Small hospital and public-health laboratories test patient samples for viral RNA by hand. A technician pipettes each sample into a plate, seals it, incubates it and carries it to a PCR instrument. This takes hours and invites mix-ups and contamination. They need an enclosed gantry liquid handling workstation that takes coded sample tubes and does the whole job: pipetting, sealing, reverse transcription and four-colour real-time PCR. It must move between rooms and run unattended. The next batch must be loadable without spoiling the plate being read.

The maker is a special-machine builder with a general workshop and an assembly hall. Regional suppliers offer castings, mouldings, machining, sheet work, welding, profiles, printing, electronics and automation components.

| Need | Target or limit |
|---|---|
| Volume | 50 a year |
| Cost to build | 40,000 euros; one-off tooling 20,000 euros |
| Batch | 92 samples and controls; 250 transfers, each with a fresh tip |
| Plates | 96 wells at 9 mm, 127.76 x 85.48 mm, low-profile, semi-skirted; 0.1 kg filled |
| Other labware | 0.5 ml tubes with pierceable caps, coded underneath, in an open-bottom rack; 200 µl tips, 61 mm long, in racks of 96; 1.5 ml reagent tubes |
| Temperatures | 50 °C for reverse transcription; up to 95 °C for PCR, cooling at 1.5 K/s or faster |
| Size over everything | 800 wide, 1300 deep, 1900 mm high |
| Mass | 250 kg |
| Supply | 230 V, 1700 W |
| Place | lit laboratory, up to 30 °C |
| Safety | IEC 61010-1; no powered motion with the front open; no spill reaches the mains parts |

---

**What the batch asks of the machine**

At 250 transfers, two tip racks (192) are too few, so the deck holds three (288). Tips, tubes, reagents, plate and waste lie at the front. Reverse transcription, cycler and sealer lie behind. The gantries' hardest push is seating tips, at 60 N for four. A plate weighs only 1 N, but must land in 96 cones.

**Two gantries, one above the other**

One slide with both tools would save a gantry. It would also carry the gripper over open tubes at every transfer, and no plate could move during pipetting. Two gantries end to end don't work either: with 550 mm rails and 400 mm strokes, their travels end at least 150 mm apart, so they need a shuttle or a long arm to share a plate nest.

I stack them, with rail undersides at 1044 and 1217 mm. The front one pipettes and the rear one carries plates. Both strokes are 400 x 400 mm. The pipetting stations use 393 mm across, from waste chute to reagents, and 374 mm front to back. The strokes overlap at the nest, where the controller must keep the gantries apart.

**Moving the slide without carrying its motors**

A motor on the beam would add 0.45 kg and another moving cable. Instead, two fixed steppers drive one belt laid in an H.

- The pulley radius is 6.05 mm, so 110 N asks 110 x 0.00605 / 2 = 0.33 N m of each 0.5 N m motor. At 500 mm/s they turn at 790 rpm; torque there is to be tested.
- A slide of about 3 kg at 5 m/s² needs 15 N plus friction.
- The H belt twists the beam in plan. Its outer strands are 0.6 m apart, so 15 N gives 15/2 x 0.6 = 4.5 N m, shared by two guide blocks. I use the long size 12 block, 45.4 mm.

The beam is a 6063 channel, 64 mm wide. Seating tips 108 mm in front of its middle puts 6.5 N m of torsion into it. By estimate, the beam's twist alone moves the spigot ends about 0.4 mm, and their noses find a tip from 1 mm aside.

**Reaching a tube's floor and clearing the bin**

A seated tip hangs 54 mm below its spigot. With 165 mm of Z stroke its end travels from 15.6 to 180.6 mm above the deck. The tube floor is at about 14 mm and the chute's rim at 174.5 mm.

An 8 x 3 ball screw at 190 mm/s turns at 3800 rpm, too fast for a stepper to keep useful torque, so the motor is a brushless servo. At 60 N it needs 60 x 0.003 / 2π = 0.03 N m, against 0.08 N m rated. A brake holds the axis without power.

**Four channels, metered by valves**

Eight channels would need 120 N to seat their tips, twice the Z rating. Four at 18 mm pitch leave room for bought valve channels 17 mm wide. Plungers would put more drives on the head. Each valve doses from a shared ±0.5 bar line, and its own pressure sensor watches for clogs. The price is that four plate columns must be filled with two tips at a time.

Acetal sleeves push the tips off. The ejector gives 90 N against an estimated 51 N at most.

**Carrying the plate**

A bought worm gripper closes with 50 N a jaw and stays closed without power. At a friction of 0.3, two pads hold 30 N. Nothing turns the gripper, so dowels clock three joints on the way: Z adapter to slide, gripper to arm, and fingers to jaws. I estimate 0.4 mm of error at a corner well.

**Clamping and cooling the PCR block**

Four thermoelectric strips, 23 x 72 mm each, lie under the aluminium well block. Screws at the ends alone would bow it, as only 1.5 mm of metal is left under the wells. Six more screws therefore pull between the strips. Disc springs give 4 x 360 + 6 x 720 = 5760 N. Less 100 N for the gasket, that is 0.85 MPa on 6624 mm².

Block and plate hold about 185 J/K, and the modules pump at least 340 W: 1.8 K/s. The sink has 30 fins, 50 mm high with 1.8 mm gaps. That is too deep and narrow for ordinary extrusion, so they are skived. An estimated 0.1 K/W at 300 W gives a 30 K rise. The sink's air stays in the cabinet, away from the samples.

A separate heated block does reverse transcription, so a second plate can incubate while the first is read.

**Holding the wells down in the dark**

At 95 °C, 96 sealed wells with 2360 mm² of opening push up with about 260 N at 1.1 bar. A 30 N m gear motor gives 30 / 0.077 = 390 N at the plate. Four lifter springs take 119 N, which leaves 271 N. When the lid opens, they raise a frame under the plate's skirt with 113 N, against an estimated 95 N of sticking. Frame and lid skirt also shut out room light.

**A frame that needn't be precise**

A welded frame would need a fixture and machined seats. At 50 a year I use sawn 40 x 40 slotted profile, and stand each gantry on four M8 ball-jointed adjusters that level it at 1.25 mm a turn.

The cabinet panels are 4.76 mm aluminium, thick enough to countersink M5 heads. In steel of that thickness they would add about 63 kg and exceed the mass limit. The hood is 5 mm polycarbonate.

**Processes that fit the tooling budget**

- Moulds and die-casting tools don't pay at 50 to 300 pieces a year. Housings, slides and blocks are milled from 6061, and the sink's shroud is sintered PA12.
- Panels are laser-cut flat. Trays and hangers are laser-cut and folded, with one thickness of inside radius.
- Gantry rails, beams and Z bodies are extruded. Their guide seats are milled 1.5 mm deep, with a shoulder to align each guide.
- Spigots are turned from 316 tube.
- Sealer, optics, guides, motors, drives and valves are bought.

**Keeping spills from the mains**

The 7.94 mm deck is the lid of the electrical cabinet. Leads pass eight sealed glands and one entry plate; silicone closes edges and screws, and foam gaskets close the windows of the rack reader and the cycler. The bought sealer is the one mains part above the deck, on feet 18 mm high.

The front door's guard lock, a drive switch and a red mushroom button each drop two contactors, which cut the drives and the sealer. In an emergency the switch alone would have to be gripped and turned. The button needs only a push, and acts on both channels of the stop circuit. Cycler and logic have other supplies, so a running PCR continues while the next rack is loaded.

With a coin slot in the service latch, anyone could open the door to the mains parts. The latch therefore has a cylinder lock, whose key only service staff hold.

The cables of both Z units rise in a rear duct and cross under the roof. One flexible carrier hangs to each Z unit, and a small chain follows each tool.

**Assembly and service**

The frame goes up first, with floor, backplate and deck, then the stations. Each gantry is built on the bench, lowered onto its adjusters, clamped and levelled. Roof, wiring, door and panels follow. The right side opens for service, and the pipetting head's wiring unplugs at one connector.

**Check against the brief**

- Volume: not shown. The processes need no large tools, but the milling and assembly hours for 50 a year, about one a week, are to be worked out.
- Cost and tooling: not costed. Sawn profile, milling, laser work and one gantry design used twice serve them. Bought parts and extrusion dies must be priced against the 40,000 and 20,000 euros.
- Batch: met, 96 wells for 92 samples and controls, and 288 tips for 250 transfers.
- Unattended running: not shown; a whole batch has to be run without a hand.
- Labware: met on nominal sizes. Rack pockets leave 0.25 mm a side round 127.76 x 85.48 mm, 6.2 mm holes take the plate's 6 mm wells, and 11 mm bores the 10.8 mm reagent tubes. Full-skirted plates don't fit.
- Plate load: met, 30 N of grip on 1 N.
- Temperatures: to be tested; cooling is calculated at 1.8 K/s.
- Size: met. Width is 725 mm over service hinge and caster wheels, height 1658 mm. Depth is 1052 mm over the handles, and just under 1200 mm with scanner and lead.
- Moving between rooms: four levelling casters rated 250 kg each carry the weight; stability over door sills is to be tested.
- Mass: to be weighed. The estimate is 190 kg; a sum by pieces comes nearer 207 kg.
- Supply: 230 V met; 1700 W to be tested. The loads add to about 1.6 kW, and with supply losses they would exceed the limit if all ran at once, so while the sealer is switched on the controller must move only one gantry at a time, a rule that isn't in the model yet. The other, held at half current with its Z brake on, draws 94 W less, and the total comes to about 1640 W at an assumed supply efficiency of 90%. The price is that no plate can move during pipetting while the sealer is on.
- Place: to be tested for stray light and at 30 °C.
- Safety: the stop circuit, spills (above all at the sealer) and IEC 61010-1 are to be tested. The sealer's maker must first confirm that a spill can't reach its mains parts; otherwise it needs a drip guard.

Weak spots still open:

- The lid's motor has only 11 N over the wells' push, and the lifter 18 N over the sticking force. Stiffer springs would take from the lid, so it needs a stronger motor, or its maker's leave to close at the 35 N m peak, which adds 65 N.
- Screw heads under the pipetting Z unit pass the bin's buffer studs by 2.6 mm; the tolerances of bin, deck and adjusters must be summed against that.
- The plate carrier's cable is 600 mm long, and the farthest corner takes 590. It should be longer, once its slack is checked over the beam.
- Only software keeps the gantries apart. Switches that stop the drives before they meet must be added.

design.py (build123d, millimetres) builds the pieces and their assembly, and ends with product, the parts list, where each made piece names the folder of its shop programs. Its other words: bodies: what moves as one, the first standing still; joins: how the copies of a body hold; joints: a tree, each at 0 in the pose drawn; stops: copies that meet at the end of a range; couples: gears, screws, belts and cables; followers: pushed along until they touch; springs: their two ends; cables: drawn only; order: each copy with the way it comes from, and how far; show: about six seconds of the product at work; yearly: how many are made in a year; spec: the ratings, loads, sizes and flows of such a product; drives: what moves each axis; tools: tool points with their payload. Part 1 of 6:

FILE: design.py
"""Enclosed PCR workstation: a pipetting gantry and a plate-handling gantry over a deck, on a castered cabinet."""

import functools
import itertools
import math

from build123d import *


# ---------------------------------------------------------------- sizes

# Sheet and plate in stock gauges
THIN, SHEET, STOUT, PANEL, PLATE, DECK_T, THICK = 1.52, 1.9, 3.04, 4.76, 6.35, 7.94, 9.53
PANE = 5

# Slotted profile 40 x 40, slot 8, core bore for M8
BAR, SLOT, LIP, CORE, CORE_BORE, KEY_HOLE = 40, 8.2, 4.5, 7.3, 6.8, 7
HALF = BAR / 2

# Frame
POST_X, POST_Y, BASE_Z, DECK_Z, TOP_Z = 325, 475, 85, 850, 1650
OUT_X, OUT_Y, IN_X, IN_Y = POST_X + HALF, POST_Y + HALF, POST_X - HALF, POST_Y - HALF
SILL_Z, END_RAIL_Z, DECK_RAIL_Z = BASE_Z + HALF, DECK_Z - HALF, DECK_Z - DECK_T - HALF
LOW_RAIL_Z, MID_RAIL_Z, ROOF_Z = 960, 1133, TOP_Z - HALF
JAMB_Y, PROP_Y, RIDGE_X = -168, 151, 40
BEARER_Y = (-130, 366)
CORNER_T = 12.7
CASTER_X, CASTER_Y, CASTER_H = 297, 447, BASE_Z - CORNER_T
FLOOR_SCREWS = [(x, y) for x in (-220, 220) for y in (-POST_Y, POST_Y)]

# Cabinet
PANEL_ROWS, SILL_SCREWS = (188, 473, 751), (-255, 0, 255)
SEAM_Y, HINGE_Y, SEAM = -152, 450, 2.5
SERVICE_HINGE_Z, SERVICE_HINGE_PITCH, SERVICE_LEAF = (178, 760), 30, 6
LATCH_AT, DOOR_SCREW = (-100, 770), (-132, PANEL_ROWS[1])
HANDLE_X, HANDLE_SPAN, HANDLE_OUT, HANDLE_SOCKET = 190, 200, 35, 30
PORT_X, PORT_Z, STOP_Z, ISOLATOR_Z, DRIVE_SWITCH_Z, FITTING_HOLE = -100, (748, 699), 669, 751, 553, 22.5
SWITCH_SCREWS = [(-26, -26), (26, 26)]
SCANNER_X, SCANNER_Z, HOLDER_SCREWS = -185, 728, [(-15, 20), (15, 20)]
FAN_AT, FAN_PITCH, FAN_DEEP, INLET_AT = (120, 660), 105, 38, (200, 220)

# Hood
PANE_ROWS, PANE_TOP_SCREWS, BROW_Z, BROW_SCREW_Z = (949, 1247, 1549), (-397, 0, 397), 1408, 1428
SCREEN_W, SCREEN_H, SCREEN_Z, VESA, SCREEN_EAR = 264, 188, 1509, 100, 90
SOUNDER_AT, SPARE_HOLES = (-434, 1588), [(-POST_Y, z) for z in (1367, 1434)]
CLIP_Y, CLIP_Z = -9, 862
PULL_PLATE_Y, PULL_PLATE_H, PULL_Y, PULL_Z, PULL_SCREWS = 258, 83, 343, 892, [(y, z) for y in (-64, 64) for z in (-26, 26)]
PULL_FEET_Y = (275, 435)
DOOR_HALF, DOOR_Z0, DOOR_Z1, DOOR_BAR = 301, 860, 1403, 30
DOOR_Y, DOOR_IN = -OUT_Y + DOOR_BAR / 2, DOOR_HALF - DOOR_BAR
DOOR_AXIS, DOOR_HINGE_Z, LEAF, LEAF_SCREWS = (-303, -503), (948, 1308), 3.5, (11, 31)
BOW_Z, BOW_SPAN = 1223, 117
STRIKE_SCREWS, ARMATURE_SCREWS, LOCK_Z = (1320, 1355), (1310, 1333), 1325
TRAY_X0, TRAY_X1, REAR_TRAY_X1, TRAY_DEEP, TRAYS = -298, 22, -190, 50, ((-440, 110), (150, 376))
HANGER_Y, REAR_HANGER_X, CARRIER_SCREW, CARRIER_D, CARRIER_OUT = -170, -106, 17, 30, 21
DUCT_X, DUCT_Y, DUCT_W, DUCT_D, DUCT_TOP, STRAP_W = -188, IN_Y - 24, 100, 38, 1590, 40

# Gantries: H belt, 400 x 400 strokes. Heights are from the underside of the X profiles.
RAIL_X, STROKE = 307, 400
GANTRIES = {
    "pipette": dict(y=-88, z=1044, length=550, feet=(-343, PROP_Y), beam=80, slide=168, lift=95),
    "handler": dict(y=166, z=1217, length=480, feet=(-33, 368), beam=216, slide=-185, lift=10),
}
PROFILE_HALF, PROFILE_FLOOR, PROFILE_H, COVER_H = 19, 8, 42, 46
PROFILE_PORTS, TOP_PORT, COVER_SCREW_IN = [(-11, 4), (11, 4)], (14.5, 38), 60
GUIDE_H, GUIDE_SEAT, GUIDE_PITCH, GUIDE_LENGTH = 8, 3.5, 25, 445  # size 12 miniature rail
SEAT_DEEP, SEAT_R = 1.5, 6  # each guide lies in a milled groove, against its +6 shoulder
BLOCK_W, BLOCK_H, BLOCK_LONG, BLOCK_SHORT, BLOCK_HOLES = 27, 13, 45.4, 34.7, 10
BLOCK_STEEL = 21.7  # the steel middle of an MGN12C, between its plastic end caps
GUIDE_SCREWS = [side * at for side in (-1, 1) for at in (12.5, 112.5, 212.5)]
BUFFER_D, BUFFER_STUD = 10, 6.5
BUFFER_AT = (STROKE + BLOCK_LONG + BUFFER_D) / 2
BEAM_W, BEAM_HALF, BEAM_FLOOR, BEAM_TOP = 64, 280, 7, 41
BEAM_SEAT = PROFILE_FLOOR + BLOCK_H
BEAM_END_SCREWS = [(x, y) for x in (252, 272) for y in (-14, 14)]
IDLER_D, IDLER_H, BELT_T, STRAND_Y = 12, 9.5, 1.4, 17.5
PULLEY_TEETH, BELT_PITCH = 19, 2
BELT_R, BELT_Z = (IDLER_D + BELT_T) / 2, BEAM_SEAT + PLATE + IDLER_H / 2
IDLER_X, IDLER_Y = RAIL_X - 2 * BELT_R, STRAND_Y + BELT_R
CAP_LONG, CAP_WALL, TENSION_GAP, TENSION_SCREW, TENSION_Z = 22, 7, 1.5, 7.5, 32
MOTOR, MOTOR_HOLES, MOTOR_PILOT, XY_MOTOR_LONG, Z_MOTOR_LONG = 42, 15.5, 22, 96, 80  # NEMA 17 face
HOUSING_LONG, MOTOR_Y = 48, 27
UNDER_FACE = 2 * BELT_Z - COVER_H
SLIDE_SEAT, SLIDE_TOP, SLIDE_W = BEAM_SEAT + BLOCK_H, 50, 60
ADAPTER_SCREWS, CLAMP_SCREWS = [(x, y) for x in (-18, 18) for y in (-8, 8)], [(-18, -22.5), (18, -22.5)]
ADAPTER_DOWELS, DOWEL_OUT = [(-20, 0), (20, 0)], 6
FOOT_BLOCK_H, FOOT_RISE, FOOT_SCREW, FOOT_CLAMP_SCREWS = 20, 44, 12, [(24.5, -12), (24.5, 12)]
CAP_SCREWS = [(-15, -15), (15, 15)]

# Z units. Depths are forward from the back of the Z body. The stroke takes a tip from the bottom of a sample tube to above the bin.
Z_BACK, Z_STROKE, Z_WALL, Z_AXIS, Z_FACE, Z_LEAD = 34, 165, 7, 31, 42, 3
Z_HEAD, Z_TOP = 191, 231
Z_HIGH = Z_HEAD - STOUT - BLOCK_SHORT / 2
Z_FOOT = Z_HIGH - Z_STROKE - BLOCK_SHORT / 2
Z_MID = Z_HIGH - Z_STROKE / 2
Z_GUIDE_SCREWS, Z_SWITCH = [(k - 3.5) * GUIDE_PITCH for k in range(8)], (10.5, round(Z_HIGH + BLOCK_STEEL / 2 - 5.5))
Z_BODY_SCREWS = [(x, z) for x in (-15, 15) for z in (75, 115)]
Z_HEAD_SCREWS = [(x, z) for x in (-9, 9) for z in (Z_HEAD + 8, Z_TOP - 8)]
TOOL_SCREWS = [(x, z) for x in (-16.5, 16.5) for z in (0, 12)]
ARM_SCREWS, ARM_Z, ARM_END, ARM_CARRIER, ARM_CHAIN_X, CHAIN_D = [(-9, 10), (9, 10)], 186, -112, 55, -101, 10
ARM_TIE_SCREWS = [(-17 - 26 * k, -5) for k in range(3)]

# Tools. Heights are from the middle of the Z carriage.
CHANNELS, NOZZLE_OUT, NOZZLE_DROP, CHANNEL_FOOT, CHANNEL_SCREWS = (-27, -9, 9, 27), 74, 130, -75, (-65, -40)
EJECTOR_X, EJECTOR_TOP, EJECT, HEAD_FOOT = 54, -85, 11, -120
EJECTOR_GUIDE_SCREWS, EJECTOR_BLOCK_Y, EJECTOR_BLOCK_H = (-89, -109), -94.5, 10  # size 9 miniature rail
LEVEL_SCREWS, PLUG_SCREWS = [(33, -113), (62, -113)], [(-41, -47), (-41, -63)]
GRIPPER_DROP, GRIPPER_LONG, JAW_H, FINGER_LONG, JAW_STROKE, JAW_X = 208, 99, 8, 38, 10, 24

# Labware: ANSI/SLAS footprint, 12 x 8 wells at 9 mm
SBS_LONG, SBS_WIDE, WELL_PITCH = 127.76, 85.48, 9
WELLS = [((i - 5.5) * WELL_PITCH, (j - 3.5) * WELL_PITCH) for i in range(12) for j in range(8)]
FINGER_OPEN = SBS_LONG / 2 + JAW_STROKE - 1

# Deck stations
BIN_AT, BIN_W, BIN_LONG, BIN_H, BIN_SCREW_Y, BIN_CHUTE = (-207, -189), 155, 330, 171, 145, (12, -120)
TIP_AT, TIP_PITCH, TIP_SCREWS = (-58, -189), 135, [(51, y) for y in (-170, 0, 170)]  # at the leftmost tips the head's leads pass the bin by 5, its plug by 20
FORK_AT, FORK_STAND, FORK_X, FORK_Y = (23, -310), (31.75, 150, 50.8), 6, 28
SAMPLE_AT, SAMPLE_PILLARS, PILLAR_H = (99, -310), [(x, y) for x in (-51, 51) for y in (-55, 55)], 36
REAGENT_AT, REAGENT_SCREWS = (201, -286), [(0, -89), (0, 74)]
NEST_AT, NEST_H, NEST_SCREWS = (145, -31), 49, [(-45, -42), (45, 42)]
CYCLER_AT, CYCLER_LEGS, LEG_H, CYCLER_TOP = (165, 172), [(x, y) for x in (-50, 50) for y in (-61.5, 68)], 22, 52
SINK_TOP, SINK_HALF, SINK_PLATE, SINK_SCREWS = 37, (75, 51), 10, [(x, y) for x in (-65.5, 65.5) for y in (-44, 44)]
FINS, FIN, FIN_PITCH, FIN_H, FIN_HALF, SINK_WINDOW = 30, 1, 2.8, 50, 55, (70, 46.5)
TEC, TEC_HALF, TEC_PITCH, FOIL, SEAL_T, WELL_BLOCK_H, BLOCK_FLANGE = 4, (11.5, 36), 3 * WELL_PITCH, 0.25, 6.35, 11.5, 4
BLOCK_Z, TEC_X = SINK_TOP + TEC + 2 * FOIL, [(k - 1.5) * TEC_PITCH for k in range(4)]
WELL_BLOCK_SCREWS = [(x, y) for x in (-58, 58) for y in (-22, 22)]
STACK_SCREWS = [(k * TEC_PITCH, side * 2 * WELL_PITCH) for k in (-1, 0, 1) for side in (-1, 1)]  # between the modules, and between the wells
TEC_PINS, TEC_PIN_IN = [(x, TEC_HALF[1] + 1.7) for x in TEC_X], 5
LID_AXIS, LID_HALF, LID_FOOT, LID_TOP, LID_CHAMFER, CHEEK = (77, 84), 70, 71.5, 106, 4, 12.7
SKIRT_Y, SKIRT_WALL, SKIRT_FOOT = (-52, 60), (4, 6), BLOCK_Z + WELL_BLOCK_H - 0.3
LIFTER_Y, LIFTER_FLOOR, LIFTER_SHOULDER, LIFTER_SEAT = (-64, 70.5), CYCLER_TOP - 3, 6, SINK_TOP + 2
LIFTER_SCREWS, LIFTER_SPRINGS = [(x, y) for x in (-58, 58) for y in (-58.5, 65)], [(x, y) for x in (-55, 55) for y in (-49, 49)]
PLATEN_Z, PLATEN_T, MAT_T = 62.5, 5, 3
RT_AT, RT_LEGS = (-35, 170), [(x, y) for x in (-60, 60) for y in (-42, 42)]
SEALER_AT, SEALER_FEET, DRAWER_STROKE = (99, 362), [(x, y) for x in (-140, 140) for y in (-65, 65)], 170

# Every way through the deck is sealed, for it is the lid of the mains cabinet. A gland: its place, and its leads as (x, y, diameter).
GLAND_X, GLAND_Y, GLAND_HOLE = 277, (214, 433), 32.5
GLANDS = {
    "Left gland": ((-GLAND_X, GLAND_Y[0]), [(0, 0, 6), (7, 0, 5)]),
    "Right gland": ((GLAND_X, GLAND_Y[0]), [(0, 0, 6), (-6, -6, 4), (0, -9, 4), (6, -6, 4)]),
    "Left rear gland": ((-GLAND_X, GLAND_Y[1]), [(-5, 0, 6)]),
    "Right rear gland": ((GLAND_X, GLAND_Y[1]), [(5, 0, 6), (-5, 0, 7), (-1.5, 7, 4)]),
    "Heater gland": ((54, 130), [(0, 0, 4)]),
    "Cycler gland": ((CYCLER_AT[0], CYCLER_AT[1] + 73), [(-6, 0, 2.4), (-2, 4, 2), (2, 5, 2), (3, -4, 2), (6, 0, 2)]),
    "Barrier gland": ((FORK_AT[0] + FORK_X, -210), [(0, 0, 4)]),
    "Post gland": ((283, -425), [(-5, 5, 4), (-5, -4, 4), (5, 5, 5), (0, 0, 3), (5, -5, 3)]),
}
DUCT_LEADS = [(8.4 * (k - 5), d) for k, d in enumerate((6, 3, 4, 4, 3, 3, 6, 3, 4, 5, 5))]  # place along the entry plate, and diameter
ENTRY_H, ENTRY_SCREWS = 12, [(-57, 0), (57, 0)]
READER_WINDOW, GLASS_HALF, GLASS_T, READER_FLANGE = (38, 57), (45, 64), 3, 8
FOAM_T, FOAM_GAP = 3, 2
DECK_SCREWS = [(-POST_X, -420), (-POST_X, 215), (POST_X, 215)] + [(x, y) for x in (-285, 285) for y in BEARER_Y]

# Backplate, seen from the service door: along y, and height
BACKPLATE_Z, DIN_ROWS, DIN_SCREWS = (180, 780), (690, 470), (-375, 0, 375)
BACKPLATE_SCREWS = [(y, z) for y in (-POST_Y, POST_Y) for z in (210, 480, 750)]
BOARD_AT, BOARD_SIZE, BOARD_HOLES = (20, 290), (140, 90), [(x, y) for x in (-65, 65) for y in (-40, 40)]
BOARD_T, BOARD_USB_Y, BOARD_PLUGS = 2, -24, {"J1": -52, "J2": -34, "J3": -11, "J4": 7, "J5": 20, "J6": 41}
LOW_PLUGS = {"J7": (-38.5, -98), "J8": (36.3, 82)}  # on the board's lower edge: their places, and where their leads pass the board
PUMP_AT, PUMP_PORTS, PUMP_SCREWS = (60, 230), (-80, -55, -30), [(x, y) for x in (-114, 114) for y in (-80, 80)]
LOOM_Z, LOOM_RINGS = 588, (-354, -155, 112, 275)

# Earth studs, in each sheet's own drawing
EARTH_AT = {"backplate": (440, 633), "floor": (-150, -120), "deck": (-150, -20), "front": (26, ISOLATOR_Z - 26), "rear": (200, 300),
            "left": (300, 150), "right": (-320, 700), "service door": (2 * HINGE_Y - POST_Y, SERVICE_HINGE_Z[1])}

PITCH = {3: 0.5, 4: 0.7, 5: 0.8, 6: 1, 8: 1.25, 12: 1.75, 22: 1.5, 32: 1.5}
CLEARANCE = {3: 3.4, 4: 4.5, 5: 5.5, 6: 6.6, 8: 9}
COUNTERBORE = {3: 6.2, 4: 8, 5: 10}
LEAD_IN, PRESS = 0.4, 0.03

UP, DOWN, RIGHT, LEFT, BACK, FRONT = (0, 0, 1), (0, 0, -1), (1, 0, 0), (-1, 0, 0), (0, 1, 0), (0, -1, 0)
SIDES = (-1, 1)
CUT = Mode.SUBTRACT

ALU, EXTRUDED, BENDING_ALU, STAINLESS, ZINC_STEEL = "aluminium 6061-T6", "aluminium 6063-T6", "aluminium 5052-H32", "stainless steel 304", "galvanised steel DX51D"
ANODISED, SATIN, BLACK, WHITE, GREY = "aluminium", "#989c99 paint", "black plastic", "#e6e6e3 plastic", "#a9adae plastic"

# ---------------------------------------------------------------- features

pieces, hole_tables, in_work = {}, {}, {"holes": [], "threads": [], "drill": True}


def piece(name, **entry):
    """Enters a piece in the parts list; its threads and its hole table follow when it is built, with or without its holes."""
    pieces[name] = entry

    def enter(build):
        @functools.cache
        @functools.wraps(build)
        def make(drill=True):
            in_work.update(holes=[], threads=[], drill=drill)
            part = build()
            hole_tables[name] = in_work["holes"]
            if in_work["threads"]:
                entry["threads"] = in_work["threads"]
            return part

        make.piece = name
        return make

    return enter


def made(name, material, finish, **more):
    return piece(name, folder=name.lower().replace(" ", "_"), material=material, finish=finish, **more)


def bought(name, sold_as, finish, material, grams, **more):
    return piece(name, bought=sold_as, finish=finish, material=material, grams=grams, **more)


def plane(at=(0, 0, 0), z=UP, x=None):
    return Plane(at, x_dir=x or (BACK if abs(z[0]) > 0.9 else RIGHT), z_dir=z)


def spot(at=(0, 0, 0), z=UP, x=None):
    return Location(plane(at, z, x))


def on(z, points):
    return [(x, y, z) for x, y in points]


def outline(points):
    """A face through corners (x, y), or (x, y, radius) where they are rounded."""
    edges, ends = [], []
    for before, corner, after in zip(points[-1:] + points[:-1], points, points[1:] + points[:1]):
        here = Vector(*corner[:2])
        back, ahead = (Vector(*before[:2]) - here).normalized(), (Vector(*after[:2]) - here).normalized()
        radius, half = (corner[2] if len(corner) > 2 else 0), math.acos(max(-1, back.dot(ahead))) / 2
        ends.append((here + back * radius / math.tan(half), here + ahead * radius / math.tan(half)))
        if radius:
            edges.append(Edge.make_three_point_arc(ends[-1][0], here + (back + ahead).normalized() * radius * (1 / math.sin(half) - 1), ends[-1][1]))
    edges += [Edge.make_line(a[1], b[0]) for a, b in zip(ends, ends[1:] + ends[:1]) if (a[1] - b[0]).length > 1e-6]
    return Face(Wire(edges))


def oblong(x0, x1, y0, y1, radius=0):
    return [(x0, y0, radius), (x1, y0, radius), (x1, y1, radius), (x0, y1, radius)]


def symmetric(points):
    """The corners of one half, and their mirror images across x = 0."""
    return points + [(-p[0], *p[1:]) for p in reversed(points)]


def prism(points, start, end, along="z", mode=Mode.ADD):
    """Extrudes an outline from start to end. Its corners are (x, y) along z, (x, z) along y and (y, z) along x."""
    sketch = {"z": Plane.XY.offset(start), "y": Plane.XZ.offset(-start), "x": Plane.YZ.offset(start)}[along]
    extrude(sketch * outline(points), amount=end - start, dir={"z": UP, "y": BACK, "x": RIGHT}[along], mode=mode)


def block(x0, x1, y0, y1, z0, z1, radius=0, mode=Mode.ADD):
    prism(oblong(x0, x1, y0, y1, radius), z0, z1, mode=mode)


def turned(profile, points=((0, 0, 0),), axis=UP, mode=Mode.ADD):
    """Revolves a half section of (radius, height) corners about the axis, at each point."""
    solid = Solid.revolve(Plane.XZ * outline(profile), 360, Axis.Z)
    add([solid.moved(spot(at, axis)) for at in points], mode=mode)


def rod(d, z0, z1, points=((0, 0, 0),), axis=UP, mode=Mode.ADD):
    turned(oblong(0, d / 2, z0, z1), points, axis, mode)


def strip(points, thickness):
    """The side view of bent sheet: points follow one face, and the metal lies to their left. Inside radii are one thickness."""
    ways = [(Vector(*b) - Vector(*a)).normalized() for a, b in zip(points, points[1:])]
    near, far = [], []
    for point, a, b in zip(points, ways[:1] + ways, ways + ways[-1:]):
        turn, shift = a.cross(b).Z, Vector(-a.Y - b.Y, a.X + b.X) * thickness / (1 + a.dot(b))
        radii = (0, 0) if abs(turn) < 1e-6 else (2, 1) if turn > 0 else (1, 2)
        near.append((*point, radii[0] * thickness))
        far.append((point[0] + shift.X, point[1] + shift.Y, radii[1] * thickness))
    return near + far[::-1]


def thread(m, at, way, length, male=False):
    in_work["threads"].append({"male": male, "d": m, "pitch": PITCH[m], "from": list(at), "to": list(Vector(at) + Vector(way) * length)})


def hole(points, out, profile, **row):
    if in_work["drill"]:
        turned(profile, points, out, CUT)
    in_work["holes"] += [dict(row, at=tuple(at), out=out) for at in points]


def drill_point(d):
    return d / 2 / math.tan(math.radians(59))


def mouth(d, lead):
    return [(0, 0), (d / 2 + lead, 0)] + [(d / 2, -lead)] * (lead > 0)


def drilled(points, out, d, depth, blind=False, ream=False, lead_in=False, jig=False):
    """Holes that enter the face whose normal is out; reamed ones always have a lead-in, and jig ones are too fine for the laser."""
    lead = LEAD_IN * (ream or lead_in)
    hole(points, out, [*mouth(d, lead), (d / 2, -depth), (0, -depth - blind * drill_point(d))], d=d, depth=depth, blind=blind, ream=ream, jig=jig, **({"sink": d + 2 * lead} if lead else {}))


def bored(points, out, d, depth, blind=True, fine=True):
    """Flat-bottomed holes; fine ones are seats, finished with a boring head and given a lead-in."""
    hole(points, out, [*mouth(d, LEAD_IN * fine), (d / 2, -depth), (0, -depth)], d=d, depth=depth, blind=blind, flat=True, bore=fine)


def tapped(points, out, m, depth, blind=True):
    """Threads at their major diameter; a blind one is drilled two pitches deeper."""
    core, deep = round(m - PITCH[m] + 0.01, 1), depth + blind * 2 * PITCH[m]
    tip = [(core / 2, -depth), (core / 2, -deep), (0, -deep - drill_point(core))] if blind else [(0, -depth)]
    hole(points, out, [(0, 0), (m / 2, 0), (m / 2, -depth), *tip], d=core, depth=deep, blind=blind, tap=m, tap_depth=depth)
    for at in points:
        thread(m, at, -Vector(out), depth)


def countersunk(points, out, m, depth):
    """For ISO 10642 heads."""
    d, top = CLEARANCE[m], 2.24 * m
    hole(points, out, [(0, 0), (top / 2, 0), (d / 2, (d - top) / 2), (d / 2, -depth), (0, -depth)], d=d, depth=depth, blind=False, sink=top)


def counterbored(points, out, m, depth, seat):
    """For ISO 4762 heads, which bear at the depth of seat."""
    d, top = CLEARANCE[m], COUNTERBORE[m]
    hole(points, out, [(0, 0), (top / 2, 0), (top / 2, -seat), (d / 2, -seat), (d / 2, -depth), (0, -depth)], d=d, depth=depth, blind=False, counterbore=top, seat=seat)


def stud_hole(sheet, thickness):
    drilled([(*EARTH_AT[sheet], thickness)], UP, 5, thickness, jig=True)


def hexagon(across, z0, z1, mode=Mode.ADD):
    prism([(across / math.sqrt(3) * math.cos(k * math.pi / 3), across / math.sqrt(3) * math.sin(k * math.pi / 3)) for k in range(6)], z0, z1, mode=mode)


# ---------------------------------------------------------------- standard parts

SCREWS = {"Cap": "ISO4762", "Button": "ISO7380", "Countersunk": "ISO10642", "Set": "ISO4026"}


@functools.cache
def make_screw(kind, m, length):
    tip = [(0, -length), (0.39 * m, -length), (m / 2, 0.11 * m - length)]
    if kind == "Cap":
        head, key = {3: (5.5, 2.5), 4: (7, 3), 5: (8.5, 4), 6: (10, 5)}[m]
        top, section = m, [(m / 2, 0), (head / 2, 0), (head / 2, 0.9 * m), (head / 2 - 0.1 * m, m)]
    elif kind == "Button":
        head, key = {3: (5.7, 2), 4: (7.6, 2.5), 5: (9.5, 3), 6: (10.5, 4), 8: (14, 5)}[m]
        top = 0.55 * m
        section = [(m / 2, 0), (head / 2, 0), (head / 2, 0.15 * top), (0.45 * head, 0.4 * top), (0.62 * key, top)]
    elif kind == "Countersunk":
        top, key, section = 0, {3: 2, 4: 2.5, 5: 3, 8: 5}[m], [(m / 2, -0.62 * m), (1.12 * m, 0)]
    else:
        top, key, section = 0, m / 2, [(m / 2, 0)]
    with BuildPart() as p:
        turned([*tip, *section, (0, top)])
        hexagon(key, top - 0.4 * m, top, CUT)
    return p.part


def nut(m, across, height):
    with BuildPart() as p:
        hexagon(across, 0, height)
        turned([(m / 2, 0), (across / 2, 0), (0.6 * across, 0.06 * across), (0.6 * across, height - 0.06 * across), (across / 2, height), (m / 2, height)], mode=Mode.INTERSECT)
    return p.part


@piece("Nut M8", bought="ISO4032 M8")
def make_nut_m8():
    return nut(8, 13, 6.8)


@piece("Nut M5", bought="ISO4032 M5")
def make_nut_m5():
    return nut(5, 8, 4.7)


@piece("Lock nut M5", bought="ISO7040 M5")
def make_lock_nut_m5():
    with BuildPart() as p:
        add(nut(5, 8, 4.7))
        turned([(2.5, 4.7), (3.75, 4.7), (3.75, 5.65), (3.2, 6.2), (2.5, 6.2)])
    return p.part


CLINCH = {3: (4.2, 6.3, 1.5), 4: (5.4, 7.9, 2), 5: (6.4, 8.7, 2)}  # hole, body, height


@functools.cache
def make_clinch_nut(m):
    shank, body, height = CLINCH[m]
    with BuildPart() as p:
        turned([(m / 2, -0.9), (shank / 2, -0.9), (shank / 2, 0), (body / 2, 0), (body / 2, height), (m / 2, height)])
    return p.part


def clinch_holes(points, out, m, depth):
    drilled(points, out, CLINCH[m][0], depth, jig=True)


@piece("Earth stud", bought="STUD M5x16")
def make_earth_stud():
    with BuildPart() as p:
        turned([(0, 0), (2.5, 0), (2.5, 15.4), (1.9, 16), (0, 16)])
    return p.part


@bought("Toothed washer", "serrated lock washer DIN 6798 A 5.3", "zinc steel", "spring steel", 0.3)
def make_toothed_washer():
    with BuildPart() as p:
        turned(oblong(2.65, 5, 0, 1))
    return p.part


@bought("Contact washer", "serrated earthing washer 5.3 x 20 x 2 for slot 8 profile", "zinc steel", "spring steel", 4.5)
def make_contact_washer():
    """Bridges the slot and bites through the anodising on both lips."""
    with BuildPart() as p:
        turned(oblong(2.65, 10, 0, 2))
    return p.part


@piece("E-clip", bought="DIN6799 8")
def make_e_clip():
    with BuildPart() as p:
        turned(oblong(4, 8, 0, 1))
        block(0, 8, -3.5, 3.5, 0, 1, mode=CUT)
    return p.part


@piece("Spigot seal", bought="ORING 2x1")
def make_spigot_seal():
    with BuildPart() as p:
        Torus(1.5, 0.5)
    return p.part


@bought("Panel nut", "lock nut M22 x 1.5", GREY, "PA6", 3)
def make_panel_nut():
    thread(22, (0, 0, 0), UP, 5)
    return nut(22, 27, 5)


@bought("Hammer nut", "hammer nut M5 for slot 8, with leaf spring", "zinc steel", "mild steel S235", 4)
def make_hammer_nut():
    """z = 0 is the face of the profile, x runs along the slot. Two corners of the neck stop the quarter turn, and the spring holds it in an upright slot."""
    half, back = 3.9, -LIP - 4
    with BuildPart() as p:
        block(-half, half, -8, 8, back, -LIP)
        prism([(half, half, half), (-half, half), (-half, -half, half), (half, -half)], -LIP, -1.5)
        for side in SIDES:
            prism([(side * 6, back), (side * 6.5, back), (side * 4.2, CORE - HALF), (side * 3.7, CORE - HALF)], -2, 2, "x")
        tapped([(0, 0, -1.5)], UP, 5, 7, blind=False)
    return p.part


@bought("Slot connector", "standard fastener for slot 8 profile, M8", "zinc steel", "mild steel S235", 9)
def make_slot_connector():
    """z = 0 is the end of the rail; the plate bears behind the lips of the slot that it meets."""
    with BuildPart() as p:
        block(-15, 15, -9, 9, LIP, LIP + 2)
        for side in SIDES:
            block(side * 11 - 4, side * 11 + 4, -3.9, 3.9, 0.5, LIP)
        rod(8.4, 0, 8, mode=CUT)
    return p.part


GLAND_LONG = 13
for gland, (_, leads) in GLANDS.items():
    pieces[gland] = dict(bought=f"sealed cable gland M32 x 1.5, IP68, with sealing washer and an insert for leads of {', '.join(str(d) for *_, d in leads)} ({gland.lower()})", finish=BLACK, material="PA6 V0", grams=14,
                         threads=[{"male": True, "d": 32, "pitch": PITCH[32], "from": [0, 0, 0], "to": [0, 0, -GLAND_LONG]}])


@functools.cache
def make_gland(name):
    """z = 0 lies on the deck."""
    with BuildPart() as p:
        turned([(0, -GLAND_LONG), (15.2, -GLAND_LONG), (16, 0.8 - GLAND_LONG), (16, 0), (20, 0), (20, 3), (18, 5), (0, 5)])
        for x, y, d in GLANDS[name][1]:
            rod(d, -GLAND_LONG, 5, [(x, y, 0)], mode=CUT)
    return p.part


@bought("Gland nut", "lock nut M32 x 1.5", "chrome", "brass C360", 12)
def make_gland_nut():
    thread(32, (0, 0, 0), UP, 4)
    return nut(32, 36, 4)


@bought("Entry plate", "cable entry plate 128 x 34, IP65, with moulded-on gasket and a membrane for each lead", GREY, "PA6 V0", 45)
def make_entry_plate():
    """Shuts the deck's slot under the duct."""
    with BuildPart() as p:
        block(-64, 64, -17, 17, 0, ENTRY_H, 5)
        for x, d in DUCT_LEADS:
            rod(d, 0, ENTRY_H, [(x, 0, 0)], mode=CUT)
        drilled(on(ENTRY_H, ENTRY_SCREWS), UP, CLEARANCE[4], ENTRY_H)
    return p.part


# ---------------------------------------------------------------- frame

QUARTER = [(HALF, HALF, 4), *symmetric([(SLOT / 2, HALF, 0.6), (SLOT / 2, HALF - LIP), (10.2, HALF - LIP), (10.2, 12), (5.4, CORE)])]
BAR_SECTION = [((turned_by := complex(p[0], p[1]) * 1j**k).real, turned_by.imag, *p[2:]) for k in range(4) for p in QUARTER]


def slotted_bar(length, across_x=(), across_y=(), ends=(0, 1), tap=22, corners=()):
    """A length of profile along z, its core tapped for the connectors, with key holes where other bars meet it."""
    with BuildPart() as p:
        prism(BAR_SECTION, 0, length)
        rod(CORE_BORE, 0, length, mode=CUT)
        for end in ends:
            tapped([(0, 0, end * length)], UP if end else DOWN, 8, tap)
        if across_x:
            drilled([(CORE, 0, z) for z in across_x], RIGHT, KEY_HOLE, 2 * CORE)
        if across_y:
            drilled([(0, CORE, z) for z in across_y], BACK, KEY_HOLE, 2 * CORE)
        if corners:
            tapped(on(length, corners), UP, 4, 10)
    return p.part


@made("Post", EXTRUDED, ANODISED)
def make_post():
    return slotted_bar(TOP_Z - BASE_Z, [z - BASE_Z for z in (SILL_Z, END_RAIL_Z, ROOF_Z)], [z - BASE_Z for z in (SILL_Z, DECK_RAIL_Z, LOW_RAIL_Z, MID_RAIL_Z, ROOF_Z)], ends=(0,), tap=15)


@made("Cross rail", EXTRUDED, ANODISED)
def make_cross_rail():
    return slotted_bar(2 * IN_X)


@made("Roof cross rail", EXTRUDED, ANODISED)
def make_roof_cross_rail():
    return slotted_bar(2 * IN_X, across_x=[IN_X + RIDGE_X])


@made("Side rail", EXTRUDED, ANODISED)
def make_side_rail():
    return slotted_bar(2 * IN_Y)


@made("Sill rail", EXTRUDED, ANODISED)
def make_sill_rail():
    return slotted_bar(2 * IN_Y, across_y=[IN_Y + JAMB_Y])


@made("Deck rail", EXTRUDED, ANODISED)
def make_deck_rail():
    return slotted_bar(2 * IN_Y, [IN_Y + y for y in BEARER_Y], [IN_Y + JAMB_Y])


@made("Low rail", EXTRUDED, ANODISED)
def make_low_rail():
    return slotted_bar(IN_Y + PROP_Y + HALF, across_y=[IN_Y + PROP_Y], ends=(0,))


@made("Jamb", EXTRUDED, ANODISED)
def make_jamb():
    return slotted_bar(DECK_RAIL_Z - SILL_Z - BAR)


@made("Rail upright", EXTRUDED, ANODISED)
def make_rail_upright():
    return slotted_bar(LOW_RAIL_Z - HALF - DECK_Z)


@made("Gantry upright", EXTRUDED, ANODISED)
def make_gantry_upright():
    return slotted_bar(LOW_RAIL_Z + HALF - DECK_Z, ends=(0,), tap=15, corners=CAP_SCREWS)


CORNER_SCREWS = [(-62, 0), (0, -62)]


@made("Corner plate", "mild steel S235", "zinc steel")
def make_corner_plate():
    """Under a post, which stands at its origin."""
    with BuildPart() as p:
        prism([(15, 15, 6), (-76, 15, 4), (-76, -14, 4), (-14, -76, 4), (15, -76, 4)], 0, CORNER_T)
        countersunk([(0, 0, 0)], DOWN, 8, CORNER_T)
        countersunk(on(0, CORNER_SCREWS), DOWN, 5, CORNER_T)
        tapped([(CASTER_X - POST_X, CASTER_Y - POST_Y, 0)], DOWN, 12, CORNER_T, blind=False)
    return p.part


CASTER = "levelling caster, wheel 50, stem M12, 250 kg"
CASTER_WHEEL = (-40, 0, 26)


@bought("Caster body", CASTER, "#c9c6b8 paint", "aluminium A380", 420)
def make_caster_body():
    with BuildPart() as p:
        turned([(0, 62), (30, 62), (31, 7), (40, 7, 2), (40, 30, 4), (35, 64, 5), (30, 68), (30, CASTER_H), (0, CASTER_H)])
        prism(oblong(-16, 48, 30, 58, 8), -45, 45, "y", CUT)
        prism([(-20, 66), (-20, 12), (-53, 12, 13), (-53, 40, 20), (-36, 66)], -20, 20, "y")
        block(-70, -13, -12.5, 12.5, 0, 54, mode=CUT)
        rod(54, 0, 60, [(6, 0, 0)], mode=CUT)
        rod(8, -21, 21, [CASTER_WHEEL], BACK)
        for side in SIDES:
            turned([(0, 20), (7.5, 20), (7.5, 22), (4, 24), (0, 24)], [CASTER_WHEEL], (0, side, 0))
        rod(12, CASTER_H, CASTER_H + 12)
        rod(12, 42, 63, [(9, 0, 0)])
        thread(12, (0, 0, CASTER_H), UP, 12, male=True)
    return p.part


@bought("Caster wheel", CASTER, BLACK, "PA6", 45)
def make_caster_wheel():
    with BuildPart() as p:
        turned([(4, -12), (25, -12, 3), (25, 12, 3), (4, 12)], [CASTER_WHEEL], BACK)
    return p.part


@bought("Caster pad", CASTER, "black rubber", "rubber NBR", 70)
def make_caster_pad():
    with BuildPart() as p:
        turned([(0, 0), (23, 0), (23, 36, 3), (10, 42), (0, 42)], [(9, 0, 0)])
    return p.part


@bought("Caster thumbwheel", CASTER, "#a02020 plastic", "PA6", 15)
def make_caster_thumbwheel():
    with BuildPart() as p:
        turned(oblong(6, 21, 44, 53), [(9, 0, 0)])
        rod(7, 44, 53, [(9 + 22.5 * math.cos(k * math.pi / 5), 22.5 * math.sin(k * math.pi / 5), 0) for k in range(10)], mode=CUT)
    return p.part


@made("Floor", ZINC_STEEL, "zinc steel")
def make_floor():
    """Folded down along both sides."""
    half = IN_X - 1
    with BuildPart() as p:
        prism(strip([(SHEET - half, -22), (SHEET - half, 0), (half - SHEET, 0), (half - SHEET, -22)], SHEET), 1 - OUT_Y, OUT_Y - 1, "y")
        for x in SIDES:
            for y in SIDES:
                block(x * (half - 7), x * (half + 1), y * (IN_Y - 3), y * OUT_Y, -30, 5, mode=CUT)
        for k in range(12):
            block(-110 + 20 * k - 3, -110 + 20 * k + 3, -380, -220, 0, SHEET, 3, CUT)
        drilled(on(SHEET, FLOOR_SCREWS), UP, CLEARANCE[5], SHEET)
        clinch_holes(on(SHEET, around(PUMP_AT, PUMP_SCREWS)), UP, 4, SHEET)
        stud_hole("floor", SHEET)
    return p.part


def around(at, points):
    return [(at[0] + x, at[1] + y) for x, y in points]


UPRIGHTS = [(POST_X, PROP_Y), *[(-RAIL_X, y) for y in GANTRIES["pipette"]["feet"]]]
BIN_SCREWS = [(x * (BIN_W / 2 - 10), y * BIN_SCREW_Y) for x in SIDES for y in SIDES]
FORK_STAND_SCREWS = [(0, -55), (0, 55)]
NEST_DOWELS = [(x, -y) for x, y in NEST_SCREWS]
PULL_FEET = [(side * 312, y) for side in SIDES for y in PULL_FEET_Y]
FROM_BELOW = [*around(FORK_AT, FORK_STAND_SCREWS), *around(SAMPLE_AT, SAMPLE_PILLARS), *around(REAGENT_AT, REAGENT_SCREWS), *around(NEST_AT, NEST_SCREWS),
              *around(CYCLER_AT, CYCLER_LEGS), *around(RT_AT, RT_LEGS), *around(SEALER_AT, SEALER_FEET)]


@made("Deck", ALU, "#a4a7aa paint")
def make_deck():
    """Its edges, the notch of the duct strap and the screws that pass through it are sealed with neutral silicone, which isn't drawn."""
    with BuildPart() as p:
        block(-OUT_X + 0.5, OUT_X - 0.5, 0.5 - IN_Y, IN_Y - 0.5, 0, DECK_T, 2)
        block(*[at + side * half for at, half in zip(SAMPLE_AT, READER_WINDOW) for side in SIDES], 0, DECK_T, 5, CUT)  # window of the rack reader
        block(*[at + side * half for at, half in zip(CYCLER_AT, SINK_WINDOW) for side in SIDES], 0, DECK_T, 2, CUT)  # for the sink's shroud
        block(DUCT_X - 47, DUCT_X + 47, DUCT_Y - 5, DUCT_Y + 5, 0, DECK_T, 4, CUT)  # under the entry plate
        block(DUCT_X - STRAP_W / 2 - 1, DUCT_X + STRAP_W / 2 + 1, IN_Y - STOUT - 0.5, IN_Y + 9, 0, DECK_T, 1, CUT)
        drilled(on(DECK_T, [at for at, _ in GLANDS.values()]), UP, GLAND_HOLE, DECK_T)
        stud_hole("deck", DECK_T)
        countersunk(on(DECK_T, DECK_SCREWS), UP, 5, DECK_T)
        countersunk(on(0, UPRIGHTS), DOWN, 8, DECK_T)
        drilled(on(DECK_T, FROM_BELOW), UP, CLEARANCE[4], DECK_T)
        drilled(on(DECK_T, around(NEST_AT, NEST_DOWELS)), UP, 4 - PRESS, DECK_T, ream=True)
        drilled(on(DECK_T, around(BIN_AT, BIN_SCREWS)), UP, CLEARANCE[3], DECK_T)
        tapped(on(DECK_T, [*around(TIP_AT, TIP_SCREWS), *around((DUCT_X, DUCT_Y), ENTRY_SCREWS), *PULL_FEET, *[(side * (POST_X - 4), CLIP_Y + y) for side in SIDES for y in (-6, 6)]]), UP, 4, DECK_T, blind=False)
    return p.part


# ---------------------------------------------------------------- cladding
# Panels and panes are drawn as seen from outside: x to the right, y the height above the floor, z out of the frame's face.

POST_SCREWS = [(side * POST_X, z) for side in SIDES for z in PANEL_ROWS]
END_PANEL_SCREWS = POST_SCREWS + [(x, SILL_Z) for x in SILL_SCREWS]
HANDLE_SCREWS = [(side * HANDLE_X + end * HANDLE_SPAN / 2, END_RAIL_Z) for side in SIDES for end in SIDES]
RIGHT_PANEL_SCREWS = [(y, z) for y in (-POST_Y, JAMB_Y) for z in PANEL_ROWS]
LEFT_PANEL_SCREWS = [(side * POST_Y, z) for side in SIDES for z in PANEL_ROWS] + [(0, SILL_Z), (0, DECK_RAIL_Z)]
FAN_SCREWS = [(x * FAN_PITCH / 2, y * FAN_PITCH / 2) for x in SIDES for y in SIDES]
INLET_SCREWS = [(-18, 0), (18, 0)]


def service_hinge_screws(y):
    return [(y, z + side * SERVICE_HINGE_PITCH / 2) for z in SERVICE_HINGE_Z for side in SIDES]


@made("Front panel", BENDING_ALU, SATIN)
def make_front_panel():
    with BuildPart() as p:
        block(-OUT_X - PANEL, OUT_X + PANEL, BASE_Z, DECK_Z, 0, PANEL, 1)
        countersunk(on(PANEL, END_PANEL_SCREWS), UP, 5, PANEL)
        drilled(on(PANEL, HANDLE_SCREWS), UP, CLEARANCE[5], PANEL)
        stud_hole("front", PANEL)
        drilled(on(PANEL, [*[(PORT_X, z) for z in PORT_Z], (0, STOP_Z)]), UP, FITTING_HOLE, PANEL)
        for z in (ISOLATOR_Z, DRIVE_SWITCH_Z):
            block(-20.5, 20.5, z - 20.5, z + 20.5, 0, PANEL, 3, CUT)
            tapped(on(PANEL, around((0, z), SWITCH_SCREWS)), UP, 4, PANEL, blind=False)
        tapped(on(PANEL, around((SCANNER_X, SCANNER_Z), HOLDER_SCREWS)), UP, 4, PANEL, blind=False)
    return p.part


@made("Rear panel", BENDING_ALU, SATIN)
def make_rear_panel():
    """With the exhaust fan's slots and the mains inlet."""
    with BuildPart() as p:
        block(-OUT_X - PANEL, OUT_X + PANEL, BASE_Z, DECK_Z, 0, PANEL, 1)
        countersunk(on(PANEL, [*END_PANEL_SCREWS, (0, END_RAIL_Z)]), UP, 5, PANEL)
        countersunk(on(PANEL, around(FAN_AT, FAN_SCREWS)), UP, 4, PANEL)
        stud_hole("rear", PANEL)
        for k in range(-4, 5):
            half = round(math.sqrt(57**2 - (12 * k) ** 2))
            block(FAN_AT[0] - half, FAN_AT[0] + half, FAN_AT[1] + 12 * k - 3, FAN_AT[1] + 12 * k + 3, 0, PANEL, 3, CUT)
        block(INLET_AT[0] - 14.3, INLET_AT[0] + 14.3, INLET_AT[1] - 16.3, INLET_AT[1] + 16.3, 0, PANEL, 2, CUT)
        tapped(on(PANEL, around(INLET_AT, INLET_SCREWS)), UP, 3, PANEL, blind=False)
    return p.part


@made("Right panel", BENDING_ALU, SATIN)
def make_right_panel():
    with BuildPart() as p:
        block(1.5 - OUT_Y, SEAM_Y - SEAM / 2, BASE_Z, DECK_Z, 0, PANEL, 1)
        countersunk(on(PANEL, RIGHT_PANEL_SCREWS), UP, 5, PANEL)
        stud_hole("right", PANEL)
    return p.part


@made("Left panel", BENDING_ALU, SATIN)
def make_left_panel():
    with BuildPart() as p:
        block(1.5 - OUT_Y, OUT_Y - 1.5, BASE_Z, DECK_Z, 0, PANEL, 1)
        countersunk(on(PANEL, LEFT_PANEL_SCREWS), UP, 5, PANEL)
        stud_hole("left", PANEL)
    return p.part


@made("Hinge strip", BENDING_ALU, SATIN)
def make_hinge_strip():
    with BuildPart() as p:
        block(HINGE_Y + SEAM / 2, OUT_Y - 0.5, BASE_Z, DECK_Z, 0, PANEL, 1)
        drilled(on(PANEL, service_hinge_screws(POST_Y)), UP, CLEARANCE[5], PANEL)
    return p.part


@made("Service door", BENDING_ALU, SATIN)
def make_service_door():
    with BuildPart() as p:
        block(SEAM_Y + SEAM / 2, HINGE_Y - SEAM / 2, BASE_Z, DECK_Z - 1, 0, PANEL, 1)
        clinch_holes(on(PANEL, service_hinge_screws(2 * HINGE_Y - POST_Y)), UP, 5, PANEL)
        stud_hole("service door", PANEL)
        drilled(on(PANEL, [LATCH_AT]), UP, FITTING_HOLE, PANEL)
        tapped(on(PANEL, [DOOR_SCREW]), UP, 3, PANEL, blind=False)
    return p.part


SERVICE_HINGE = "polyamide hinge 50 x 76, for M5"
KNUCKLE = 7


def hinge_leaf(side, knuckles):
    """z = 0 lies on the panel; the pin runs along y."""
    with BuildPart() as p:
        prism([(side * 7.5, -25), (side * 38, -25, 6), (side * 38, 25, 6), (side * 7.5, 25)], 0, SERVICE_LEAF)
        for y0, y1 in knuckles:
            rod(13, y0, y1, [(0, 0, KNUCKLE)], BACK)
            block(side * 2, side * 9, y0, y1, 1, SERVICE_LEAF + 2)
        rod(6 if side > 0 else 6.1, -25, 25, [(0, 0, KNUCKLE)], BACK, Mode.ADD if side > 0 else CUT)
        countersunk([(side * (POST_Y - HINGE_Y), y * SERVICE_HINGE_PITCH / 2, SERVICE_LEAF) for y in SIDES], UP, 5, SERVICE_LEAF)
    return p.part


@bought("Service hinge frame leaf", SERVICE_HINGE, BLACK, "PA6-GF30", 25)
def make_service_hinge_frame_leaf():
    return hinge_leaf(1, [(-25, -12), (12, 25)])


@bought("Service hinge door leaf", SERVICE_HINGE, BLACK, "PA6-GF30", 17)
def make_service_hinge_door_leaf():
    return hinge_leaf(-1, [(-11.9, 11.9)])


LATCH = "quarter-turn latch with cylinder lock, service key and detent, flush bezel 50, M22"
CAM_PLAY, CAM_RAMP = 0.3, (8, 2)
CAM_FACE, CAM_REACH = HALF - SLOT / 2 + PANEL + CAM_PLAY, LATCH_AT[0] - JAMB_Y - 10


@bought("Latch body", LATCH, BLACK, "PA6-GF30", 18)
def make_latch_body():
    with BuildPart() as p:
        turned([(6.05, -CAM_FACE + 1), (11, -CAM_FACE + 1), (11, 0), (25, 0), (25, 1.5), (23, 3), (21, 3), (20, 1), (6.05, 1)])
        thread(22, (0, 0, 0), DOWN, CAM_FACE - 1, male=True)
    return p.part

@bought("Latch spindle", LATCH, BLACK, "zinc", 20)
def make_latch_spindle():
    with BuildPart() as p:
        turned([(0, -CAM_FACE), (8, -CAM_FACE), (8, 0.9 - CAM_FACE), (6, 0.9 - CAM_FACE), (6, 1.1), (19, 1.1), (19, 3), (0, 3)])
        block(-4, 4, -4, 4, 0.2 - CAM_FACE - STOUT, -CAM_FACE, 1)
        block(-1, 1, -4, 4, -9, 3, mode=CUT)  # keyhole
        tapped([(0, 0, 0.2 - CAM_FACE - STOUT)], DOWN, 5, 9)
    return p.part


@made("Latch cam", STAINLESS, "stainless steel")
def make_latch_cam():
    """Reaches into the slot of the jamb."""
    wide, rise = CAM_RAMP
    with BuildPart() as p:
        block(-CAM_REACH, 10, -10, 10, 0, STOUT, 9)
        prism([(10, STOUT - rise), (10, STOUT), (10 - wide, STOUT)], -CAM_REACH, -CAM_REACH / 2, "x", CUT)
        block(-4.1, 4.1, -4.1, 4.1, 0, STOUT, 0.8, CUT)
    return p.part


HANDLE = "tubular handle 20 x 200, polyamide ends"


HANDLE_TOP, HANDLE_LIP = HANDLE_OUT + 14, HANDLE_SOCKET + 12


def handle_end(cover):
    """The moulding's outside, less the oval over its screw or only that. The tube leaves toward +x."""
    prism([(-15, 0), (-13, 18, 14), (16, HANDLE_TOP, 26), (HANDLE_LIP, HANDLE_TOP, 1), (HANDLE_LIP, HANDLE_OUT - 14, 2), (18, HANDLE_OUT - 16, 8), (14, 0)], -17, 17, "y")
    prism(symmetric([(13, 0), (17, 12, 20), (14, HANDLE_OUT - 8, 30), (14, HANDLE_TOP, 13.5)]), -20, HANDLE_LIP, "x", Mode.INTERSECT)
    block(-7, 9, -6, 6, 18, HANDLE_TOP, 5.9, cover)


@bought("Handle end", HANDLE, BLACK, "PA6-GF30", 40)
def make_handle_end():
    with BuildPart() as p:
        handle_end(CUT)
        rod(20, HANDLE_SOCKET, HANDLE_LIP, [(0, 0, HANDLE_OUT)], RIGHT, CUT)
        counterbored([(0, 0, 18)], UP, 5, 18, 8)
    return p.part


@bought("Handle cover", "push-in screw cover for tubular handle", BLACK, "PA6", 2)
def make_handle_cover():
    with BuildPart() as p:
        handle_end(Mode.INTERSECT)
    return p.part


@bought("Handle tube", HANDLE, ANODISED, EXTRUDED, 55)
def make_handle_tube():
    with BuildPart() as p:
        turned(oblong(8, 10, HANDLE_SOCKET - HANDLE_SPAN / 2, HANDLE_SPAN / 2 - HANDLE_SOCKET), [(0, 0, HANDLE_OUT)], RIGHT)
    return p.part


SIDE_PANE_SCREWS = [*[(side * POST_Y, z) for side in SIDES for z in PANE_ROWS], *[(y, ROOF_Z) for y in PANE_TOP_SCREWS]]
REAR_PANE_SCREWS = [*[(side * POST_X, z) for side in SIDES for z in PANE_ROWS], (0, ROOF_Z)]
BROW_SCREWS = [*[(side * POST_X, z) for side in SIDES for z in (BROW_SCREW_Z, ROOF_Z)], (0, ROOF_Z)]
ROOF_SCREWS = [(side * POST_X, y) for side in SIDES for y in (-300, 300)] + [(RIDGE_X, 0)]
PANE_HOLE = 6.5  # oversize, for expansion


def side_pane(hand):
    notch_y, notch_z = PULL_PLATE_Y - 2, DECK_Z + PULL_PLATE_H + 2
    with BuildPart() as p:
        prism([(hand * y, *rest) for y, *rest in [(0.5 - OUT_Y, DECK_Z + 1), (notch_y, DECK_Z + 1), (notch_y, notch_z, 5), (OUT_Y - 0.5, notch_z), (OUT_Y - 0.5, TOP_Z), (0.5 - OUT_Y, TOP_Z)]], 0, PANE)
        drilled(on(PANE, [*SIDE_PANE_SCREWS, (hand * CLIP_Y, CLIP_Z)]), UP, PANE_HOLE, PANE)
        if hand > 0:
            drilled(on(PANE, [SOUNDER_AT]), UP, FITTING_HOLE, PANE)
            drilled(on(PANE, SPARE_HOLES), UP, PANE_HOLE, PANE)
    return p.part


@made("Right pane", "PC", "clear")
def make_right_pane():
    return side_pane(1)


@made("Left pane", "PC", "clear")
def make_left_pane():
    return side_pane(-1)


@made("Rear pane", "PC", "clear")
def make_rear_pane():
    with BuildPart() as p:
        block(-OUT_X - PANE, OUT_X + PANE, DECK_Z + 1, TOP_Z, 0, PANE)
        drilled(on(PANE, REAR_PANE_SCREWS), UP, PANE_HOLE, PANE)
    return p.part


@made("Brow pane", "PC", "clear")
def make_brow_pane():
    with BuildPart() as p:
        block(-OUT_X - PANE, OUT_X + PANE, BROW_Z, TOP_Z, 0, PANE)
        block(-SCREEN_W / 2 + 5, SCREEN_W / 2 - 5, SCREEN_Z - SCREEN_H / 2 + 5, SCREEN_Z + SCREEN_H / 2 - 5, 0, PANE, 4, CUT)
        drilled(on(PANE, BROW_SCREWS), UP, PANE_HOLE, PANE)
    return p.part


TRIM_SECTION = [(0.2, -2), (PANE + 1.2, -2), (PANE + 1.2, 3), (PANE, 3), (PANE, 0), (0.2, 0)]


@made("Brow trim", "PVC", BLACK)
def make_brow_trim():
    """An angle on the lower edge of the brow pane, along z."""
    with BuildPart() as p:
        prism(TRIM_SECTION, 0, 2 * (OUT_X + PANE))
    return p.part


@made("Roof pane", "PC", "clear")
def make_roof_pane():
    with BuildPart() as p:
        block(8 - OUT_X, OUT_X - 8, 8 - OUT_Y, OUT_Y - 8, 0, PANE, 4)
        drilled(on(PANE, ROOF_SCREWS), UP, PANE_HOLE, PANE)
    return p.part


@made("Pane clip", "acetal (POM)", "#3a3c40 plastic")
def make_pane_clip():
    """Stands on the deck; its face x = 0 meets the pane."""
    with BuildPart() as p:
        prism([(0, 0), (0, 26), (-32, 26), (-44, 4), (-44, 0)], -12, 12, "y")
        counterbored([(POST_X - 4 - OUT_X, y, 26) for y in (-6, 6)], UP, 4, 26, 20)
        tapped([(0, 0, CLIP_Z - DECK_Z)], RIGHT, 5, 13)
    return p.part


def pull_plate(hand):
    """Its foot lies on the deck; x = 0 is the frame's outer face, and y runs to the rear for hand = 1."""
    rear = hand * (OUT_Y - 0.5)
    with BuildPart() as p:
        prism(strip([(-41, 0), (PANE, 0), (PANE, PULL_PLATE_H)], SHEET), *sorted((hand * PULL_PLATE_Y, rear)), "y")
        block(-42, PANE + 1, hand * (IN_Y - 2), rear, 0, 2 * SHEET + 2, mode=CUT)
        prism(oblong(hand * PULL_Y - 56, hand * PULL_Y + 56, PULL_Z - DECK_Z - 25, PULL_Z - DECK_Z + 25, 5), PANE - SHEET, PANE, "x", CUT)
        clinch_holes([(PANE, hand * PULL_Y + y, PULL_Z - DECK_Z + z) for y, z in PULL_SCREWS], RIGHT, 4, SHEET)
        drilled([(x - OUT_X, hand * y, SHEET) for x, y in PULL_FEET if x > 0], UP, CLEARANCE[4], SHEET)
    return p.part


@made("Right pull plate", STAINLESS, "stainless steel")
def make_right_pull_plate():
    return pull_plate(1)


@made("Left pull plate", STAINLESS, "stainless steel")
def make_left_pull_plate():
    return pull_plate(-1)


@bought("Recessed pull", "recessed pull 155 x 76, stainless", "stainless steel", STAINLESS, 150)
def make_recessed_pull():
    with BuildPart() as p:
        block(-77.5, 77.5, -38, 38, 0, 4, 8)
        block(-73, 73, -33.5, 33.5, 1.5, 4, 5, CUT)
        loft([Plane.XY * outline(oblong(-55, 55, -24, 24, 5)), Plane.XY.offset(-24) * outline(oblong(-48, 48, -15, 22, 5))])
        loft([Plane.XY.offset(1.5) * outline(oblong(-54, 54, -23, 23, 4)), Plane.XY.offset(-22.8) * outline(oblong(-47, 47, -14, 21, 4))], mode=CUT)
        drilled(on(1.5, PULL_SCREWS), UP, CLEARANCE[4], 1.5)
    return p.part


# ---------------------------------------------------------------- front door

DOOR_SECTION = [(-15, -15, 1.5), (15, -15, 1.5), (15, -4), (7, -4), (7, 4), (15, 4), (15, 15, 1.5), (-15, 15, 1.5)]
DOOR_VOIDS, DOOR_BORE = [oblong(x * 5, x * 12, y * 6.5, y * 12, 1) for x in SIDES for y in SIDES], 4.2  # solid where screws cross it
STILE_LONG, STILE_Z = DOOR_Z1 - DOOR_Z0 - 2 * DOOR_BAR, DOOR_Z0 + DOOR_BAR
GASKET_LIP, GASKET_GAP = 1.5, PANE - 0.6  # the pane squeezes each cheek by a sixth
GASKET_SECTION = [(7, -4), (15, -4), (15, -14), (15 + GASKET_LIP, -14), (15 + GASKET_LIP, -GASKET_GAP / 2), (8.8, -GASKET_GAP / 2)]
GASKET_SECTION += [(x, -y) for x, y in reversed(GASKET_SECTION)]


def door_bar(length, hinges=False, pull=False):
    """Along z, with the glazing slot toward +x."""
    with BuildPart() as p:
        prism(DOOR_SECTION, 0, length)
        for void in DOOR_VOIDS:
            prism(void, 0, length, mode=CUT)
        rod(DOOR_BORE, 0, length, mode=CUT)
        tapped([(0, 0, 0)], DOWN, 5, 14)
        tapped([(0, 0, length)], UP, 5, 14)
        if hinges:
            tapped([(-15, 0, z + up - STILE_Z) for z in DOOR_HINGE_Z for up in LEAF_SCREWS], LEFT, 5, 10)
        if pull:
            drilled([(0, 15, BOW_Z + side * BOW_SPAN / 2 - STILE_Z) for side in SIDES], BACK, CLEARANCE[5], DOOR_BAR)
            tapped([(0, -15, z - STILE_Z) for z in STRIKE_SCREWS], FRONT, 5, 18)
    return p.part


@made("Door rail", EXTRUDED, ANODISED)
def make_door_rail():
    return door_bar(2 * DOOR_IN)


@made("Hinge stile", EXTRUDED, ANODISED)
def make_hinge_stile():
    return door_bar(STILE_LONG, hinges=True)


@made("Pull stile", EXTRUDED, ANODISED)
def make_pull_stile():
    return door_bar(STILE_LONG, pull=True)


@made("Door corner", ALU, "#b4b7b6 paint")
def make_door_corner():
    with BuildPart() as p:
        Box(DOOR_BAR, DOOR_BAR, DOOR_BAR)
        counterbored([(0, 0, 15)], UP, 5, DOOR_BAR, DOOR_BAR - 4)
        counterbored([(15, 0, 0)], RIGHT, 5, DOOR_BAR, DOOR_BAR - 4)
    return p.part


def gasket(length):
    with BuildPart() as p:
        prism(GASKET_SECTION, 0, length)
    return p.part


@made("Rail gasket", "rubber EPDM", "black rubber")
def make_rail_gasket():
    return gasket(2 * (DOOR_IN - GASKET_LIP))


@made("Stile gasket", "rubber EPDM", "black rubber")
def make_stile_gasket():
    return gasket(STILE_LONG)


@made("Door pane", "PC", "clear")
def make_door_pane():
    x, y, tongue = DOOR_IN - 3, STILE_LONG / 2 - 3, 9.2
    with BuildPart() as p:
        prism(symmetric([(x, -y - tongue), (x, -y, 4), (x + tongue, -y), (x + tongue, y), (x, y, 4), (x, y + tongue)]), 0, PANE)
    return p.part


PIN_LEAF, HINGE_WASHER = "lift-off hinge 86, pin half with thrust washer", 1.5


def lift_off_leaf(side):
    """Half of a lift-off hinge about z: the post's half lies below z = 0 and carries the pin."""
    face = (-IN_X if side < 0 else -DOOR_HALF) - DOOR_AXIS[0]
    z0, z1 = (-43, -HINGE_WASHER) if side < 0 else (0, 43)
    with BuildPart() as p:
        rod(13, z0, z1)
        block(face, face - side * LEAF, 0, 37, z0 + 1, z1 - 1)
        turned([(0, z1), (3, z1), (3, 17), (2, 18), (0, 18)]) if side < 0 else rod(6.1, 0, 20, mode=CUT)
        countersunk([(face - side * LEAF, (-POST_Y if side < 0 else DOOR_Y) - DOOR_AXIS[1], side * z) for z in LEAF_SCREWS], (-side, 0, 0), 5, LEAF)
    return p.part
